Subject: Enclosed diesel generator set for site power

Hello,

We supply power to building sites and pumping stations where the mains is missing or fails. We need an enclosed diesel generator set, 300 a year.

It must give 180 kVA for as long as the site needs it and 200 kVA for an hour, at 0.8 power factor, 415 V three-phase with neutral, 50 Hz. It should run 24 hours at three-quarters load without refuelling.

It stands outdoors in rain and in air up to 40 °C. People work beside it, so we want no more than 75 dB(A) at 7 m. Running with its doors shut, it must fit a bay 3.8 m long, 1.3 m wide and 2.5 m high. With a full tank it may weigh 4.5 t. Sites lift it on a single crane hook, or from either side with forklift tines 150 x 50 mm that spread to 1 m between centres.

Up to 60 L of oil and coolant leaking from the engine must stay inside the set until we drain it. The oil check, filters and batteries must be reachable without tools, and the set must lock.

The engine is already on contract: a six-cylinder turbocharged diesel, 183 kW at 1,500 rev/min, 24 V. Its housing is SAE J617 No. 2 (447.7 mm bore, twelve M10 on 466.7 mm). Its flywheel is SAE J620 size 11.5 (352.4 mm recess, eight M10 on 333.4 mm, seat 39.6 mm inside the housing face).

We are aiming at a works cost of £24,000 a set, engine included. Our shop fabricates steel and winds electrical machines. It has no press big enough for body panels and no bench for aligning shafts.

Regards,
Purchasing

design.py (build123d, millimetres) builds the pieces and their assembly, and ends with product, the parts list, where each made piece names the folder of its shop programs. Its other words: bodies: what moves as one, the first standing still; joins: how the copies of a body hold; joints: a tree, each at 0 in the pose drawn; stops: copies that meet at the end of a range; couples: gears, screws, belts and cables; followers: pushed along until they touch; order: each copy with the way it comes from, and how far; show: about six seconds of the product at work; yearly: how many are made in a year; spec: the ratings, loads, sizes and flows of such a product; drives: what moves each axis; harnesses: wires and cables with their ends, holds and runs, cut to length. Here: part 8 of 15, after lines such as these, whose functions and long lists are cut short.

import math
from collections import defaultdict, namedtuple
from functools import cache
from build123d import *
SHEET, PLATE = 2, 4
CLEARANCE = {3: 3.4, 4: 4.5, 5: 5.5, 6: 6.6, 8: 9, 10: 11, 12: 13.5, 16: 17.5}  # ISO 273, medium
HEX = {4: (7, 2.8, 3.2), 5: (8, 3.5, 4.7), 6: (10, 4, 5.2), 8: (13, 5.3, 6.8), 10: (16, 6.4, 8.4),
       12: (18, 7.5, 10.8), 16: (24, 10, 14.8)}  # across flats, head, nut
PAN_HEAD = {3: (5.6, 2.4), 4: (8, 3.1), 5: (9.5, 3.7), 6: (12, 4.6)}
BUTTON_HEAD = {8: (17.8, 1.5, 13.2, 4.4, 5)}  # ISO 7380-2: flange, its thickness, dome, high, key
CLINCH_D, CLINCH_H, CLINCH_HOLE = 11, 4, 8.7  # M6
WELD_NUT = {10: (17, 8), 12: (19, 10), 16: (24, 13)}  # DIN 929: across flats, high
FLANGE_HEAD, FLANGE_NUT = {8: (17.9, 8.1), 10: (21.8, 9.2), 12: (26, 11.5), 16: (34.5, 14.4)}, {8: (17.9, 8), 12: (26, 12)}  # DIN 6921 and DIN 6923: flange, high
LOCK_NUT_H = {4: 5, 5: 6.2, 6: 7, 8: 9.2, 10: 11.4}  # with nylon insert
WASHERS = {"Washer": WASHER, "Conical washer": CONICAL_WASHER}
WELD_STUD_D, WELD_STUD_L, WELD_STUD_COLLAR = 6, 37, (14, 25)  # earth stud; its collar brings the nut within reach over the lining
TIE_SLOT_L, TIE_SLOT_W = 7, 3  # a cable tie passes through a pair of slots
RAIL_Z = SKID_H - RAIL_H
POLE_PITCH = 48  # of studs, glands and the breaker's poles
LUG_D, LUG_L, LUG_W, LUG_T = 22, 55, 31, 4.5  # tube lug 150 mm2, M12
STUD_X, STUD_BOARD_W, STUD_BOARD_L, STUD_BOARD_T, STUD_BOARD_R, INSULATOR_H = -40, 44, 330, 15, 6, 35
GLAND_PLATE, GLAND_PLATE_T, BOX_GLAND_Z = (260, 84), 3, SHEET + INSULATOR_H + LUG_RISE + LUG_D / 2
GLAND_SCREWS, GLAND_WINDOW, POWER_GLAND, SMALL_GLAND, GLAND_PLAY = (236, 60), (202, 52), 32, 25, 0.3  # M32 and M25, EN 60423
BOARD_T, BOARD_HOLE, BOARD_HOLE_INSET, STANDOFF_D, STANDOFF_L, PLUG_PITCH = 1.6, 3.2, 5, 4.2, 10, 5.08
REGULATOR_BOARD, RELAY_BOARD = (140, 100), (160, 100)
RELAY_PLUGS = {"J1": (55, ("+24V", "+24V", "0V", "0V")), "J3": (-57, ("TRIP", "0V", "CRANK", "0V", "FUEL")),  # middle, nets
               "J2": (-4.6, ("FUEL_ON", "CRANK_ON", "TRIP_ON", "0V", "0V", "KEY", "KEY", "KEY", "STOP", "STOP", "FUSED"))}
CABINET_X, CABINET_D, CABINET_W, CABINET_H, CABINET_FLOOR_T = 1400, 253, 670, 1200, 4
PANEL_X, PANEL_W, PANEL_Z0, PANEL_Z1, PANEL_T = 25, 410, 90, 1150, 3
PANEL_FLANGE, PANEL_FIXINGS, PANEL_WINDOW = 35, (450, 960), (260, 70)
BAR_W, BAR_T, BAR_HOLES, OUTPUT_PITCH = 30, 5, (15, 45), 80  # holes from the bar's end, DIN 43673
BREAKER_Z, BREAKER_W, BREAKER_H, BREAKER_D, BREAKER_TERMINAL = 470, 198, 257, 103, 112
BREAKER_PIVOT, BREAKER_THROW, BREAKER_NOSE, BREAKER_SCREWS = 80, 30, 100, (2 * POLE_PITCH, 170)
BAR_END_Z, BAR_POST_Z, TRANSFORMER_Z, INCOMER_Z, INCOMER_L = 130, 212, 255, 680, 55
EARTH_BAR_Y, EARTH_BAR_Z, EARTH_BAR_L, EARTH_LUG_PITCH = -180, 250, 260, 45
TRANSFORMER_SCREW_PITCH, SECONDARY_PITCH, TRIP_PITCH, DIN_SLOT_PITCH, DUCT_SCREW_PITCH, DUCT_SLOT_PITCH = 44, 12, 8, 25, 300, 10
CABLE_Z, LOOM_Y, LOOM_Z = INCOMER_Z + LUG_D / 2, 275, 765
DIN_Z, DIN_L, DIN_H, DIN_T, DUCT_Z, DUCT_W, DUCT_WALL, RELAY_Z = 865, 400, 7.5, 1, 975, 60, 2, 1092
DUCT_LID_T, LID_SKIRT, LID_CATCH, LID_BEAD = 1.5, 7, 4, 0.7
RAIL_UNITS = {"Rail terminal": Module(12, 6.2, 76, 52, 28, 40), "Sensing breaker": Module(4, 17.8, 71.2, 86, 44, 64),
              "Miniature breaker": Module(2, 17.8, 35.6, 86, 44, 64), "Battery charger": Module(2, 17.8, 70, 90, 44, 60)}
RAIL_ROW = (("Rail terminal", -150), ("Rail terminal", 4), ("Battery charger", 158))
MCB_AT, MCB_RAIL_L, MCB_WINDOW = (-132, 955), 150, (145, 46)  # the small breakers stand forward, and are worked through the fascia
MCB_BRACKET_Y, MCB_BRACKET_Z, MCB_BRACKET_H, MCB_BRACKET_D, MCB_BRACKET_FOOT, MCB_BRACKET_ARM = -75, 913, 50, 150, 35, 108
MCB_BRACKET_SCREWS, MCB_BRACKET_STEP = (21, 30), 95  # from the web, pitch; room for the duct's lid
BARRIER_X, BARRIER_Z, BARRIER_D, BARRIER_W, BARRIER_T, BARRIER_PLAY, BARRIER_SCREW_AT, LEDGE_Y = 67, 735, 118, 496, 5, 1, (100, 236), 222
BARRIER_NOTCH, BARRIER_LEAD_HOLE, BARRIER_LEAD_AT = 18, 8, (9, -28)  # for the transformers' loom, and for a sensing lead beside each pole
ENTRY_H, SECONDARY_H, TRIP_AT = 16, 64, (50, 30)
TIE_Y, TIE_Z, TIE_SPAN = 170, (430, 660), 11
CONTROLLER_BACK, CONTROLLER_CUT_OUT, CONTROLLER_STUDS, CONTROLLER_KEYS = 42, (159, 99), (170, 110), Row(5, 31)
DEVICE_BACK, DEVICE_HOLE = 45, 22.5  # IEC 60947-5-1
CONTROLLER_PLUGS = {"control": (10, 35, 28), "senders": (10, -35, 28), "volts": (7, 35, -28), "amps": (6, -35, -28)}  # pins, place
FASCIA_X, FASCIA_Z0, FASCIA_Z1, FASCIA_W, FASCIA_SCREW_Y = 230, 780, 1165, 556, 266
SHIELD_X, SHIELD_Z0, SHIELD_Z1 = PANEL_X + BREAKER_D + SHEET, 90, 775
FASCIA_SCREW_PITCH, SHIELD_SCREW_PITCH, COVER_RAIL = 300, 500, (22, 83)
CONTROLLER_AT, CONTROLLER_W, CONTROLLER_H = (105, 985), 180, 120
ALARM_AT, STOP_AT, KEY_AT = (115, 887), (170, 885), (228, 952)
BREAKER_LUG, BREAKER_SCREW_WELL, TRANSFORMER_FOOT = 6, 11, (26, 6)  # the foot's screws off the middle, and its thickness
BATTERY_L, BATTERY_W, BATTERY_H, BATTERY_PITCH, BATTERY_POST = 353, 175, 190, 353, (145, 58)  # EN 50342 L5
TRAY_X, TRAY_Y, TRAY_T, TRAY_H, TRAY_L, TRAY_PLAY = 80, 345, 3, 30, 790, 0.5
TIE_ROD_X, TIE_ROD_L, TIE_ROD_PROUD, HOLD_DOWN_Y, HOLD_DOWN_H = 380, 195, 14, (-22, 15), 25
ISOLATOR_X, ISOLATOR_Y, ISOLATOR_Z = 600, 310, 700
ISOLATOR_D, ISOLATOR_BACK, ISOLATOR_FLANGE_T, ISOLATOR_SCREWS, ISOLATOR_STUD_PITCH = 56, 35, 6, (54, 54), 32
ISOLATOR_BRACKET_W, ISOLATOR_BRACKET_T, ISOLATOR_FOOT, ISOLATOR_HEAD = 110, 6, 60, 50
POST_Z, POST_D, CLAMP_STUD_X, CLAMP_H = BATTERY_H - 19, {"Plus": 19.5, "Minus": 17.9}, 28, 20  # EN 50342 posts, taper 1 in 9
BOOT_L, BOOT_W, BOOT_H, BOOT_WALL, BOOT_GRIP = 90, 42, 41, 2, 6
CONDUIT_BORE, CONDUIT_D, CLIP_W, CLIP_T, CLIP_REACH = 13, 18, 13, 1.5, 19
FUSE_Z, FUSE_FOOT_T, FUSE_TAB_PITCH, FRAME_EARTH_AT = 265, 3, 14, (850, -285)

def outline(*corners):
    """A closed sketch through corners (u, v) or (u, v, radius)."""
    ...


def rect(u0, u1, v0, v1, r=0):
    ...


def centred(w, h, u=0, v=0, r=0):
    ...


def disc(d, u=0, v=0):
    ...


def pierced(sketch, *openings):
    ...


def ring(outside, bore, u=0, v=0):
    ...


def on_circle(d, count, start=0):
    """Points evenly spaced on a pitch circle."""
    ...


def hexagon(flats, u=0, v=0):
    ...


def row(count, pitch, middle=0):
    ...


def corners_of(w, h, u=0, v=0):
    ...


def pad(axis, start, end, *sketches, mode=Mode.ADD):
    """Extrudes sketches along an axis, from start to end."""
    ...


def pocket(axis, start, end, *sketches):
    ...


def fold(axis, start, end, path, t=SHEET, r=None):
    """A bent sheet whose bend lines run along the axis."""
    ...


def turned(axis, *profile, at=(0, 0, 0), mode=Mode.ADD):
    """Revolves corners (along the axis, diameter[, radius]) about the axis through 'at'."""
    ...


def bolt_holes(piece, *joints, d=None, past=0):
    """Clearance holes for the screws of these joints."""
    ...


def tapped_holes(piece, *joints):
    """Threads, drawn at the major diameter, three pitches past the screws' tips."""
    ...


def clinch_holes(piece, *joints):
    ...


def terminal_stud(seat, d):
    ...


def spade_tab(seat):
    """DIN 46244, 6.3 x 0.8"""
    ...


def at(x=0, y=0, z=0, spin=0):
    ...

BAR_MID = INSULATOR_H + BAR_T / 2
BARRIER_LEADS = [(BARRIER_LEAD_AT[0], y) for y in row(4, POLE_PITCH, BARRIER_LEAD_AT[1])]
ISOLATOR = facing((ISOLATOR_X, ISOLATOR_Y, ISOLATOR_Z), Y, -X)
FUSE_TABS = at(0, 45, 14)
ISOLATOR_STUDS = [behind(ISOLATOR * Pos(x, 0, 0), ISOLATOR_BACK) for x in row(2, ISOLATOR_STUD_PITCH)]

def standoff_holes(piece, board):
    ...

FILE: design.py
def mounting_plate_blank():
    y, back = PANEL_W / 2, SHEET + PANEL_T
    with BuildPart() as part:
        fold("Z", PANEL_Z0, PANEL_Z1, [(back, -y - PANEL_FLANGE), (back, -y), (PANEL_X, -y), (PANEL_X, y), (back, y), (back, y + PANEL_FLANGE)], PANEL_T)
        pocket("X", 0, PANEL_X, centred(*PANEL_WINDOW, 0, CABLE_Z, 10))
        pocket("X", 0, PANEL_X, *[centred(TIE_SLOT_W, TIE_SLOT_L, y, z) for y in row(2, TIE_SPAN, TIE_Y) for z in TIE_Z])
        pocket("X", 0, PANEL_X, *[centred(2 * (y + PANEL_FLANGE - LEDGE_Y + SHEET), 4 * PANEL_T, u, BARRIER_Z - PANEL_T / 2, PANEL_T)
                                  for u in row(2, PANEL_W + 2 * PANEL_FLANGE)])  # passes the barrier's ledges
        bolt_holes("Mounting plate", "mounting plate", "post feet")
        standoff_holes("Mounting plate", "Relay board")
    return part.part


PANEL_JOINTS = ("breaker", "transformers", "din rail", "breaker bracket", "duct")


def make_mounting_plate():
    """Tapped, so that every device is changed from the front."""
    with BuildPart() as part:
        add(mounting_plate_blank())
        tapped_holes("Mounting plate", *PANEL_JOINTS)
    return part.part


def cover_rail(piece, joint, length):
    with BuildPart() as part:
        fold("Z", -length / 2, length / 2, [(0, -COVER_RAIL[1]), (0, 0), (-COVER_RAIL[0], 0)])
        clinch_holes(piece, joint)
    return part.part


def make_fascia_rail():
    return cover_rail("Fascia rail", "fascia", FASCIA_Z1 - FASCIA_Z0)


def make_shield_rail():
    return cover_rail("Shield rail", "shield", SHIELD_Z1 - SHIELD_Z0)


def make_fascia():
    with BuildPart() as part:
        pad("X", -SHEET, 0, rect(-FASCIA_W / 2, FASCIA_W / 2, FASCIA_Z0, FASCIA_Z1, 4))
        pocket("X", -SHEET, 0, centred(*CONTROLLER_CUT_OUT, *CONTROLLER_AT, 2))
        pocket("X", -SHEET, 0, *[disc(DEVICE_HOLE, *spot) for spot in (ALARM_AT, STOP_AT, KEY_AT)])
        pocket("X", -SHEET, 0, centred(*MCB_WINDOW, *MCB_AT, 1))
        bolt_holes("Fascia", "fascia", "controller")
    return part.part


def make_shield():
    """With its rails, sill, shelves and the barrier it shuts in the breaker's terminals and the bars; it comes off only with a tool."""
    with BuildPart() as part:
        fold("Y", -FASCIA_W / 2, FASCIA_W / 2, [(0, SHIELD_Z0), (0, SHIELD_Z1), (FASCIA_X - SHIELD_X, SHIELD_Z1)])
        pocket("X", -SHEET, 0, centred(BREAKER_NOSE + 4, BREAKER_NOSE + 4, 0, BREAKER_Z, 3))
        bolt_holes("Shield", "shield")
    return part.part


def barrier_ledge_blank():
    wall, front = CABINET_W / 2 - SHEET, SHIELD_X - 2 * SHEET
    with BuildPart() as part:
        pad("Z", *row(2, PANEL_T), outline((SHEET, LEDGE_Y), (front, LEDGE_Y, SHEET), (front, wall - SHEET, SHEET), (front - COVER_RAIL[0], wall - SHEET),
                                           (front - COVER_RAIL[0], wall), (SHEET, wall, SHEET)))
    return part.part


def make_barrier_ledge():
    with BuildPart() as part:
        add(barrier_ledge_blank())
        tapped_holes("Barrier ledge", "barrier")
    return part.part


def bar_barrier_blank():
    face = PANEL_X - BARRIER_X
    with BuildPart() as part:
        pad("Z", 0, BARRIER_T, centred(BARRIER_D, BARRIER_W, r=PANEL_T))
        pocket("Z", 0, BARRIER_T, rect(-BARRIER_D, face + BARRIER_PLAY, *row(2, PANEL_W + 2 * BARRIER_PLAY), 2 * PANEL_T))
        pocket("Z", 0, BARRIER_T, centred(2 * BARRIER_NOTCH, BARRIER_NOTCH, face, TIE_Y, 2 * PANEL_T))
    return part.part


def make_bar_barrier():
    """The insulating roof of the bars' compartment, under the looms' glands; it stays in place when shield or fascia come off."""
    with BuildPart() as part:
        add(bar_barrier_blank())
        pocket("Z", 0, BARRIER_T, *[disc(BARRIER_LEAD_HOLE, *p) for p in BARRIER_LEADS])
        bolt_holes("Bar barrier", "barrier")
    return part.part


def breaker_bracket_blank():
    foot, shoulder = row(2, MCB_BRACKET_H, MCB_BRACKET_Z)
    head = MCB_AT[1] + MCB_BRACKET_H / 2
    with BuildPart() as part:
        fold("Z", foot, head, [(0, MCB_BRACKET_FOOT), (0, 0), (MCB_BRACKET_D - PANEL_T, 0), (MCB_BRACKET_D - PANEL_T, -MCB_BRACKET_ARM)], PANEL_T)
        pocket("Y", -PANEL_T, MCB_BRACKET_FOOT, rect(-MCB_BRACKET_STEP, MCB_BRACKET_STEP, shoulder, head + MCB_BRACKET_H, 2 * PANEL_T))
        bolt_holes("Breaker bracket", "breaker bracket")
    return part.part


def make_breaker_bracket():
    """Carries the small breakers' rail: their noses stand through the fascia, and their terminals stay behind it."""
    with BuildPart() as part:
        add(breaker_bracket_blank())
        tapped_holes("Breaker bracket", "breaker rail")
    return part.part


def make_gland_plate():
    """Aluminium, so that no steel ring closes round a single phase."""
    with BuildPart() as part:
        pad("Z", 0, GLAND_PLATE_T, pierced(centred(*GLAND_PLATE, r=5), *[disc(POWER_GLAND + GLAND_PLAY, x) for x in row(4, POLE_PITCH)]))
        bolt_holes("Gland plate", "box gland plate")
    return part.part


def gland(thread, flats, cable):
    with BuildPart() as part:
        pad("Z", 0, 5, hexagon(flats))
        pad("Z", 9, 21, hexagon(flats))
        turned("Z", (-10, 0), (-10, thread), (28, thread, 3), (28, 0))
        pocket("Z", -10, 28, disc(cable))
    return part.part


def lock_nut(thread, flats):
    with BuildPart() as part:
        pad("Z", 0, 5, pierced(hexagon(flats), disc(thread)))
    return part.part


def make_power_gland():
    return gland(POWER_GLAND, 36, 18.4)


def make_power_gland_nut():
    return lock_nut(POWER_GLAND, 38)


def make_small_gland():
    return gland(SMALL_GLAND, 30, CONDUIT_D)


def make_small_gland_nut():
    return lock_nut(SMALL_GLAND, 30)


def make_device_nut():
    return lock_nut(22, 27)


def make_main_breaker():
    lean = math.radians(BREAKER_THROW / 2)
    front = BREAKER_D + 7
    slot = 2 * ((front - BREAKER_PIVOT) * math.tan(lean) + 7 / math.cos(lean))
    with BuildPart() as part:
        pad("Z", 0, BREAKER_D, centred(BREAKER_W, BREAKER_H, r=3))
        pad("Z", BREAKER_D, front, centred(BREAKER_NOSE, BREAKER_NOSE, r=3))
        pocket("Z", INSULATOR_H, BREAKER_D, *[centred(BAR_W + 3, 36, x, y) for x in row(4, POLE_PITCH) for y in row(2, 2 * BREAKER_TERMINAL)])
        pocket("Z", BREAKER_PIVOT - 14, front, centred(31, slot))
        pocket("X", -25, 25, disc(8, 0, BREAKER_PIVOT))
        pocket("X", BREAKER_W / 2 - 10, BREAKER_W / 2, *[disc(4, y, TRIP_AT[1]) for y in row(2, TRIP_PITCH, TRIP_AT[0])])  # the shunt trip's terminals
        pocket("Z", BREAKER_LUG, BREAKER_D, *[disc(BREAKER_SCREW_WELL, *p) for p in corners_of(*BREAKER_SCREWS)])
        bolt_holes("Main breaker", "breaker")
        tapped_holes("Main breaker", "breaker terminals")
    return part.part


def make_breaker_handle():
    with BuildPart() as part:
        pad("X", -15, 15, rect(-7, 7, -8, 68, 4))
        pad("X", -24.8, 24.8, disc(7.9))
    return part.part


def output_bar(pole):
    """From the breaker's terminal, through a current transformer, to the load cable's lug."""
    low, high, half = OUTPUT_PITCH * pole, POLE_PITCH * pole, BAR_W / 2
    hole = BREAKER_Z - BREAKER_TERMINAL - BAR_END_Z
    start, end, skew = TRANSFORMER_Z + 22 - BAR_END_Z, hole - 19, 8 * pole
    with BuildPart() as part:
        pad("Z", -BAR_T / 2, BAR_T / 2, outline((low - half, 0), (low + half, 0), (low + half, start + skew, 8), (high + half, end, 3), (high + half, hole + half),
                                                (high - half, hole + half), (high - half, end - skew, 8), (low - half, start, 3)))
        pocket("Z", -BAR_T, BAR_T, disc(CLEARANCE[10], high, hole), *[disc(CLEARANCE[10], low, v) for v in BAR_HOLES])
        pocket("Z", -BAR_T, BAR_T, disc(CLEARANCE[8], low, BAR_POST_Z - BAR_END_Z))
    return part.part


def make_inner_output_bar():
    return output_bar(0.5)


def make_outer_output_bar():
    return output_bar(1.5)


def make_incoming_bar():
    with BuildPart() as part:
        fold("X", -BAR_W / 2, BAR_W / 2, [(BREAKER_Z + BREAKER_TERMINAL - BAR_HOLES[0] - INCOMER_Z, 0), (0, 0), (0, INCOMER_L)], BAR_T)
        bolt_holes("Incoming bar", "breaker terminals", "incoming lugs")
    return part.part


def make_earth_bar():
    with BuildPart() as part:
        pad("Z", 0, BAR_T, centred(BAR_W, EARTH_BAR_L))
        bolt_holes("Earth bar", "post heads", "earth lugs")
    return part.part


def make_insulator():
    with BuildPart() as part:
        turned("Z", (0, 0), (0, 28), (10, 28), (12, 32), (INSULATOR_H - 12, 32), (INSULATOR_H - 10, 28), (INSULATOR_H, 28), (INSULATOR_H, 0))
        pocket("Z", 0, 12, disc(8))
        pocket("Z", INSULATOR_H - 12, INSULATOR_H, disc(8))
    return part.part


def make_current_transformer():
    with BuildPart() as part:
        pad("Y", -18, 18, pierced(outline((-31, 0), (31, 0), (31, 78, 12), (-31, 78, 12)), centred(BAR_W + 1, 11, 0, BAR_MID)))
        pocket("Y", 8, 18, *[disc(5, x, SECONDARY_H) for x in row(2, SECONDARY_PITCH)])
        pocket("Z", 73, 78, *[disc(7, x, 11) for x in row(2, SECONDARY_PITCH)])
        pad("Z", 0, TRANSFORMER_FOOT[1], *[centred(12, 20, x, 4 - TRANSFORMER_FOOT[0], 3) for x in row(2, TRANSFORMER_SCREW_PITCH)])
        bolt_holes("Current transformer", "transformers")
    return part.part


def make_din_rail(length=DIN_L):
    """EN 60715, 35 x 7.5"""
    with BuildPart() as part:
        fold("X", -length / 2, length / 2, [(-17.5, 6.5), (-13.5, 6.5), (-13.5, 0), (13.5, 0), (13.5, 6.5), (17.5, 6.5)], 1, 0.5)
        pocket("Z", 0, 1, *[centred(15, 5.3, x, 0, 2.65) for x in row(length // DIN_SLOT_PITCH, DIN_SLOT_PITCH)])
    return part.part


def make_breaker_rail():
    return make_din_rail(MCB_RAIL_L)


def rail_unit(name, lever=False):
    """A housing with screw terminals above and below, and a foot for the 35 rail; z = 0 lies on the rail's lips."""
    poles, pitch, width, height, shoulder, nose = RAIL_UNITS[name]
    half = height / 2
    step = min(22.5, half - 12)
    with BuildPart() as part:
        pad("X", -width / 2, width / 2, outline((-half, -5), (half, -5), (half, shoulder), (step, shoulder), (step, nose), (-step, nose), (-step, shoulder), (-half, shoulder)))
        pocket("X", -width / 2, width / 2, outline((-17.65, 0), (17.65, 0), (17.65, -1.2), (16.4, -1.2), (17.65, -5), (-17.65, -5), (-16.4, -1.2), (-17.65, -1.2)))
        for side in (-1, 1):
            pocket("Y", side * half, side * (half - 10), *[centred(4.4, 5, x, ENTRY_H) for x in row(poles, pitch)])
            pocket("Z", shoulder - 5, shoulder, *[disc(4.6, x, side * (half - 6)) for x in row(poles, pitch)])
        if lever:
            pad("Z", nose, nose + 9, centred(width - 6, 7, 0, 6))
    return part.part


def make_miniature_breaker():
    return rail_unit("Miniature breaker", lever=True)


def make_sensing_breaker():
    return rail_unit("Sensing breaker", lever=True)


def make_rail_terminal():
    return rail_unit("Rail terminal")


def make_battery_charger():
    return rail_unit("Battery charger")


def make_wiring_duct():
    """Fingers are broken out where bundles leave; a groove under their tips takes the lid's beads."""
    half, inner = DUCT_W / 2, DUCT_W / 2 - DUCT_WALL
    with BuildPart() as part:
        pad("X", -DIN_L / 2, DIN_L / 2, outline((-half, 0), (half, 0), (half, 8), (inner, 8), (inner, DUCT_WALL), (-inner, DUCT_WALL), (-inner, 8), (-half, 8)))
        for side, exits in ((-1, [y for _, y in RAIL_ROW]), (1, [y for y, _ in RELAY_PLUGS.values()])):
            fingers = [x for x in row(DIN_L // DUCT_SLOT_PITCH, DUCT_SLOT_PITCH) if all(abs(x - y) > 16 for y in exits)]
            pad("Y", side * inner, side * half, *[rect(x - 3, x + 3, 8, DUCT_W) for x in fingers])
            pocket("Y", side * (half - LID_BEAD), side * half, rect(-DIN_L / 2, DIN_L / 2, DUCT_W - LID_SKIRT, DUCT_W - LID_CATCH))
        bolt_holes("Wiring duct", "duct")
    return part.part


def make_duct_lid():
    half, outer = DUCT_W / 2, DUCT_W / 2 + DUCT_LID_T
    edge = [(outer, DUCT_LID_T), (outer, -LID_SKIRT), (half, -LID_SKIRT), (half - LID_BEAD, -LID_CATCH), (half, -LID_CATCH), (half, 0)]
    with BuildPart() as part:
        pad("X", -DIN_L / 2, DIN_L / 2, outline(*edge, *[(-y, z) for y, z in edge[::-1]]))
    return part.part


def make_cable_lug():
    """As crimped, with the conductor in its barrel."""
    with BuildPart() as part:
        pad("X", 15, LUG_L, disc(LUG_D, 0, LUG_D / 2))
        pocket("Y", -LUG_D, LUG_D, outline((15, 0), (24, 0), (24, 1), (15, LUG_T), (28, LUG_D + 1), (14, LUG_D + 1)))
        pad("Z", 0, LUG_T, pierced(outline((-15, -LUG_W / 2, 10), (16, -LUG_W / 2), (24, -9), (24, 9), (16, LUG_W / 2), (-15, LUG_W / 2, 10)), disc(13)))
    return part.part


def make_loom_clip():
    with BuildPart() as part:
        pad("Z", 0, 2 * CLIP_T, pierced(rect(-CLIP_W / 2, CLIP_W / 2, -7, CLIP_REACH - 1), disc(CLEARANCE[6])))
        pad("X", -CLIP_W / 2, CLIP_W / 2, disc(CONDUIT_D + 2 * CLIP_T, CLIP_REACH, CONDUIT_D / 2 + CLIP_T))
        pocket("X", -CLIP_W, CLIP_W, disc(CONDUIT_D, CLIP_REACH, CONDUIT_D / 2 + CLIP_T))
    return part.part


def make_loom_fuse():
    with BuildPart() as part:
        pad("Z", 0, FUSE_FOOT_T, pierced(rect(-9, 9, -9, 12, 4), disc(CLEARANCE[6])))
        pad("Z", 0, FUSE_TABS.position.Z, rect(-14, 14, 10, 52, 3))
        pad("Z", FUSE_TABS.position.Z, 32, rect(-13, 13, 14, 28, 3))  # the cap over the fuse
        for x in row(2, FUSE_TAB_PITCH):
            spade_tab(FUSE_TABS * Pos(x, 0, 0))
    return part.part


def bare_board(w, h):
    with BuildPart() as part:
        pad("Z", 0, BOARD_T, pierced(centred(w, h), *[disc(BOARD_HOLE, *p) for p in corners_of(w - 2 * BOARD_HOLE_INSET, h - 2 * BOARD_HOLE_INSET)]))
    return part.part


def make_regulator_board():
    return bare_board(*REGULATOR_BOARD)


def make_relay_board():
    return bare_board(*RELAY_BOARD)


def make_standoff():
    with BuildPart() as part:
        pad("Z", 0, STANDOFF_L, ring(STANDOFF_D, 3))
    return part.part


def make_controller():
    with BuildPart() as part:
        pad("Z", 0, 8, centred(CONTROLLER_W, CONTROLLER_H, r=6))
        pad("Z", -CONTROLLER_BACK, 0, centred(CONTROLLER_W - 22, CONTROLLER_H - 22, r=3))
        pocket("Z", -CONTROLLER_BACK, 8.2 - CONTROLLER_BACK, *[centred(pins * PLUG_PITCH + 0.6, 15.4, x, y) for pins, x, y in CONTROLLER_PLUGS.values()])
        pad("Z", 1 - CONTROLLER_BACK, 9 - CONTROLLER_BACK, *[centred(1, 1, u, y) for pins, x, y in CONTROLLER_PLUGS.values() for u in row(pins, PLUG_PITCH, x)])
        pad("Z", -10, 0, *[disc(4, *p) for p in corners_of(*CONTROLLER_STUDS)])
        pocket("Z", 7, 8, centred(76, 42, 10, 22, 2))  # display
        pad("Z", 8, 9.5, *[disc(16, x, -36) for x in row(*CONTROLLER_KEYS)], *[disc(10, x - 58, y + 22) for x, y in on_circle(28, 4)])
    return part.part


def device_body(bezel, terminals=2):
    """The threaded barrel, bezel and terminals of a 22 mm device."""
    turned("Z", (-DEVICE_BACK, 0), (-DEVICE_BACK, 20), (-14, 20), (-14, 22), (0, 22), (0, 30), (bezel, 30, 1), (bezel, 0))
    pocket("Z", -DEVICE_BACK, 9 - DEVICE_BACK, *[disc(3.4, x) for x in row(terminals, 18 / terminals)])


def make_alarm_lamp():
    with BuildPart() as part:
        device_body(5)
        turned("Z", (5, 0), (5, 36), (22, 34, 8), (22, 0))
    return part.part


def make_stop_switch():
    with BuildPart() as part:
        device_body(10)
        pocket("Z", -10, 10, disc(12))
        pocket("Z", -18, -10, disc(16))
    return part.part


def make_stop_button():
    with BuildPart() as part:
        turned("Z", (-13, 0), (-13, 15.8), (-10, 15.8), (-10, 11.9), (16, 11.9), (16, 40), (25, 40, 4), (29, 16), (29, 0))
    return part.part


def make_key_switch():
    with BuildPart() as part:
        device_body(10)
        pad("X", -1, 1, rect(-11, 11, 9, 32, 5))
    return part.part


def make_transfer_socket():
    with BuildPart() as part:
        device_body(16, 4)
        pocket("Z", 4, 16, disc(22))
        pad("Z", 4, 13, *[disc(2, *p) for p in on_circle(12, 4)])
    return part.part


def make_battery_tray():
    half, side = (BATTERY_PITCH + BATTERY_L) / 2 + TRAY_T + TRAY_PLAY, BATTERY_W / 2 + TRAY_T + TRAY_PLAY
    ear, top = TRAY_L / 2, TRAY_H - TRAY_T
    with BuildPart() as part:
        fold("Y", 4 - BATTERY_W / 2, BATTERY_W / 2 - 4, [(-ear, top), (-half, top), (-half, 0), (half, 0), (half, top), (ear, top)], TRAY_T)
        fold("X", 7 - half, half - 7, [(-side, TRAY_H), (-side, 0), (side, 0), (side, TRAY_H)], TRAY_T)
        bolt_holes("Battery tray", "tie rods")
    return part.part


def battery_post(pole, spot=(0, 0, 0), mode=Mode.ADD):
    turned("Z", (0, 0), (0, POST_D[pole]), (18, POST_D[pole] - 2), (18, 0), at=spot, mode=mode)


def make_battery():
    with BuildPart() as part:
        pad("Z", 0, BATTERY_H, centred(BATTERY_L, BATTERY_W, r=6))
        fillet(part.faces().sort_by(Axis.Z)[0].edges(), 4)
        pocket("X", -BATTERY_L, BATTERY_L, rect(25, BATTERY_W, POST_Z, BATTERY_H))
        for pole, side in zip(POST_D, (1, -1)):
            battery_post(pole, (side * BATTERY_POST[0], BATTERY_POST[1], POST_Z))
    return part.part


def post_clamp(pole):
    """A slit ring with its pinch bolt, and a stud for the cable's lug."""
    with BuildPart() as part:
        pad("Z", 2, 16, disc(30))
        pad("Z", 2, 16, rect(-27, CLAMP_STUD_X, -8, 8))
        pad("Z", 2, CLAMP_H, disc(20, CLAMP_STUD_X))
        terminal_stud(at(CLAMP_STUD_X, 0, CLAMP_H), 8)
        battery_post(pole, mode=Mode.SUBTRACT)
        pocket("Z", 0, CLAMP_H, rect(-27, 0, -1.5, 1.5))
        pad("Y", -8, 16, disc(6, -21, 9))
        for y0, y1 in ((-12, -8), (8, 13)):
            pad("Y", y0, y1, hexagon(10, -21, 9))
    return part.part


def make_plus_clamp():
    return post_clamp("Plus")


def make_minus_clamp():
    return post_clamp("Minus")


def make_post_boot():
    """Covers a plus clamp; it is pushed onto the stud's end, and open toward the cable."""
    back, half, roof, tip = -32, BOOT_W / 2, BOOT_H - BOOT_WALL, CLAMP_H + 2.2 * 8
    with BuildPart() as part:
        pad("X", back, back + BOOT_L, outline((-half, 2), (half, 2), (half, BOOT_H, 8), (-half, BOOT_H, 8)))
        pocket("X", back + BOOT_WALL, back + BOOT_L, centred(BOOT_W - 2 * BOOT_WALL, 2 * roof, r=8 - BOOT_WALL))
        pad("Z", tip - BOOT_GRIP, roof, ring(14, 8, CLAMP_STUD_X))
    return part.part


def make_battery_clamp():
    heel, toe = HOLD_DOWN_Y
    with BuildPart() as part:
        fold("X", -TRAY_L / 2, TRAY_L / 2, [(heel, HOLD_DOWN_H), (heel, 0), (toe, 0)], TRAY_T)
        bolt_holes("Battery clamp", "tie rods")
    return part.part


def isolator_bracket_blank():
    rise = ISOLATOR_Z - RAIL_Z
    with BuildPart() as part:
        fold("X", *row(2, ISOLATOR_BRACKET_W), [(-ISOLATOR_FOOT, 0), (0, 0), (0, rise + ISOLATOR_HEAD)], ISOLATOR_BRACKET_T)
        pocket("Y", -ISOLATOR_BRACKET_T, 0, disc(ISOLATOR_D + 2, 0, rise))
    return part.part


def make_isolator_bracket():
    with BuildPart() as part:
        add(isolator_bracket_blank())
        tapped_holes("Isolator bracket", "isolator")
    return part.part


def make_battery_isolator():
    with BuildPart() as part:
        pad("Z", 0, 6, centred(70, 70, r=6))
        turned("Z", (-ISOLATOR_BACK, 0), (-ISOLATOR_BACK, ISOLATOR_D), (14, ISOLATOR_D, 3), (14, 0))
        pocket("Z", -10, 14, disc(12))
        pocket("Z", -10, -6, disc(18))  # takes the collar that keeps the knob in
        for seat in ISOLATOR_STUDS:
            terminal_stud(ISOLATOR.inverse() * seat, 10)
        pad("Z", 14, 20, rect(-14, -6, 16, 24), rect(16, 24, -14, -6))  # stops for the knob
        bolt_holes("Battery isolator", "isolator")
    return part.part


def make_isolator_knob():
    with BuildPart() as part:
        turned("Z", (-9.9, 0), (-9.9, 17.8), (-6.1, 17.8), (-6.1, 11.9), (14.1, 11.9), (14.1, 28), (24, 28), (24, 0))
        pad("X", -6, 6, rect(-12, 34, 14.1, 38, 2))
    return part.part

# ==== Standard parts

def shank(d, length):
    turned("Z", (0, 0), (0, d), (0.1 * d - length, d), (-length, 0.8 * d), (-length, 0))


@cache
def make_bolt(d, length):
    """ISO 4017"""
    with BuildPart() as part:
        pad("Z", 0, HEX[d][1], hexagon(HEX[d][0]))
        shank(d, length)
    return part.part


def make_flange_bolt(d, length):
    """DIN 6921; the teeth under its flange lock it, and cut through paint to bond the panels to the skid."""
    flange, high = FLANGE_HEAD[d]
    with BuildPart() as part:
        pad("Z", 0, high, hexagon(HEX[d][0]))
        turned("Z", (0, 0), (0, flange), (1.2, flange), (3, d), (3, 0))
        shank(d, length)
    return part.part


def make_button_screw(d, length):
    """ISO 7380-2"""
    flange, rim, dome, high, key = BUTTON_HEAD[d]
    with BuildPart() as part:
        turned("Z", (0, 0), (0, flange), (rim, flange), (rim, dome), (high, d + 1, 2), (high, 0))
        pocket("Z", rim, high, hexagon(key))
        shank(d, length)
    return part.part


def make_weld_stud():
    collar, high = WELD_STUD_COLLAR
    with BuildPart() as part:
        turned("Z", (0, 0), (0, collar), (high, collar), (high, WELD_STUD_D), (WELD_STUD_L, WELD_STUD_D), (WELD_STUD_L, 0))
    return part.part


@cache
def make_screw(d, length):
    """ISO 7045"""
    head, high = PAN_HEAD[d]
    with BuildPart() as part:
        turned("Z", (0, 0), (0, head), (0.45 * high, head), (0.8 * high, 0.85 * head), (high, 0.6 * head), (high, 0))
        pocket("Z", high / 2, high, centred(0.5 * head, 0.1 * head))
        pocket("Z", high / 2, high, centred(0.1 * head, 0.5 * head))
        shank(d, length)
    return part.part


@cache
def make_nut(d):
    """ISO 4032"""
    with BuildPart() as part:
        pad("Z", 0, HEX[d][2], pierced(hexagon(HEX[d][0]), disc(d)))
    return part.part


def make_lock_nut(d):
    """ISO 7040"""
    flats, _, high = HEX[d]
    with BuildPart() as part:
        pad("Z", 0, high, hexagon(flats))
        turned("Z", (high, 0), (high, 0.94 * flats), (LOCK_NUT_H[d], 0.8 * flats), (LOCK_NUT_H[d], 0))
        pocket("Z", 0, LOCK_NUT_H[d], disc(d))
    return part.part


def make_flange_nut(d):
    """DIN 6923"""
    flange, high = FLANGE_NUT[d]
    with BuildPart() as part:
        pad("Z", 0, high, hexagon(HEX[d][0]))
        turned("Z", (0, 0), (0, flange), (1.8, flange), (4.5, d), (4.5, 0))
        pocket("Z", 0, high, disc(d))
    return part.part


@cache
def make_washer(d, kind="Washer"):
    """ISO 7089, or DIN 6796 pressed flat"""
    bore, outside, thick = WASHERS[kind][d]
    with BuildPart() as part:
        pad("Z", 0, thick, ring(outside, bore))
    return part.part


def make_clinch_nut(d):
    with BuildPart() as part:
        turned("Z", (-0.9, d), (-0.9, CLINCH_HOLE), (0, CLINCH_HOLE), (0, CLINCH_D), (CLINCH_H, CLINCH_D), (CLINCH_H, d))
    return part.part


def make_weld_nut(d):
    """DIN 929"""
    flats, high = WELD_NUT[d]
    with BuildPart() as part:
        pad("Z", 0, high, pierced(hexagon(flats), disc(d)))
    return part.part


def make_rivet():
    with BuildPart() as part:
        turned("Z", (1.8, 0), (1.8, 5.2, 1.7), (0, 5.2), (0, 3), (-3, 3), (-3, 5.2), (-4.8, 5.2, 1.7), (-4.8, 0))
    return part.part


def make_tie_rod():
    with BuildPart() as part:
        shank(8, TIE_ROD_L)
    return part.part
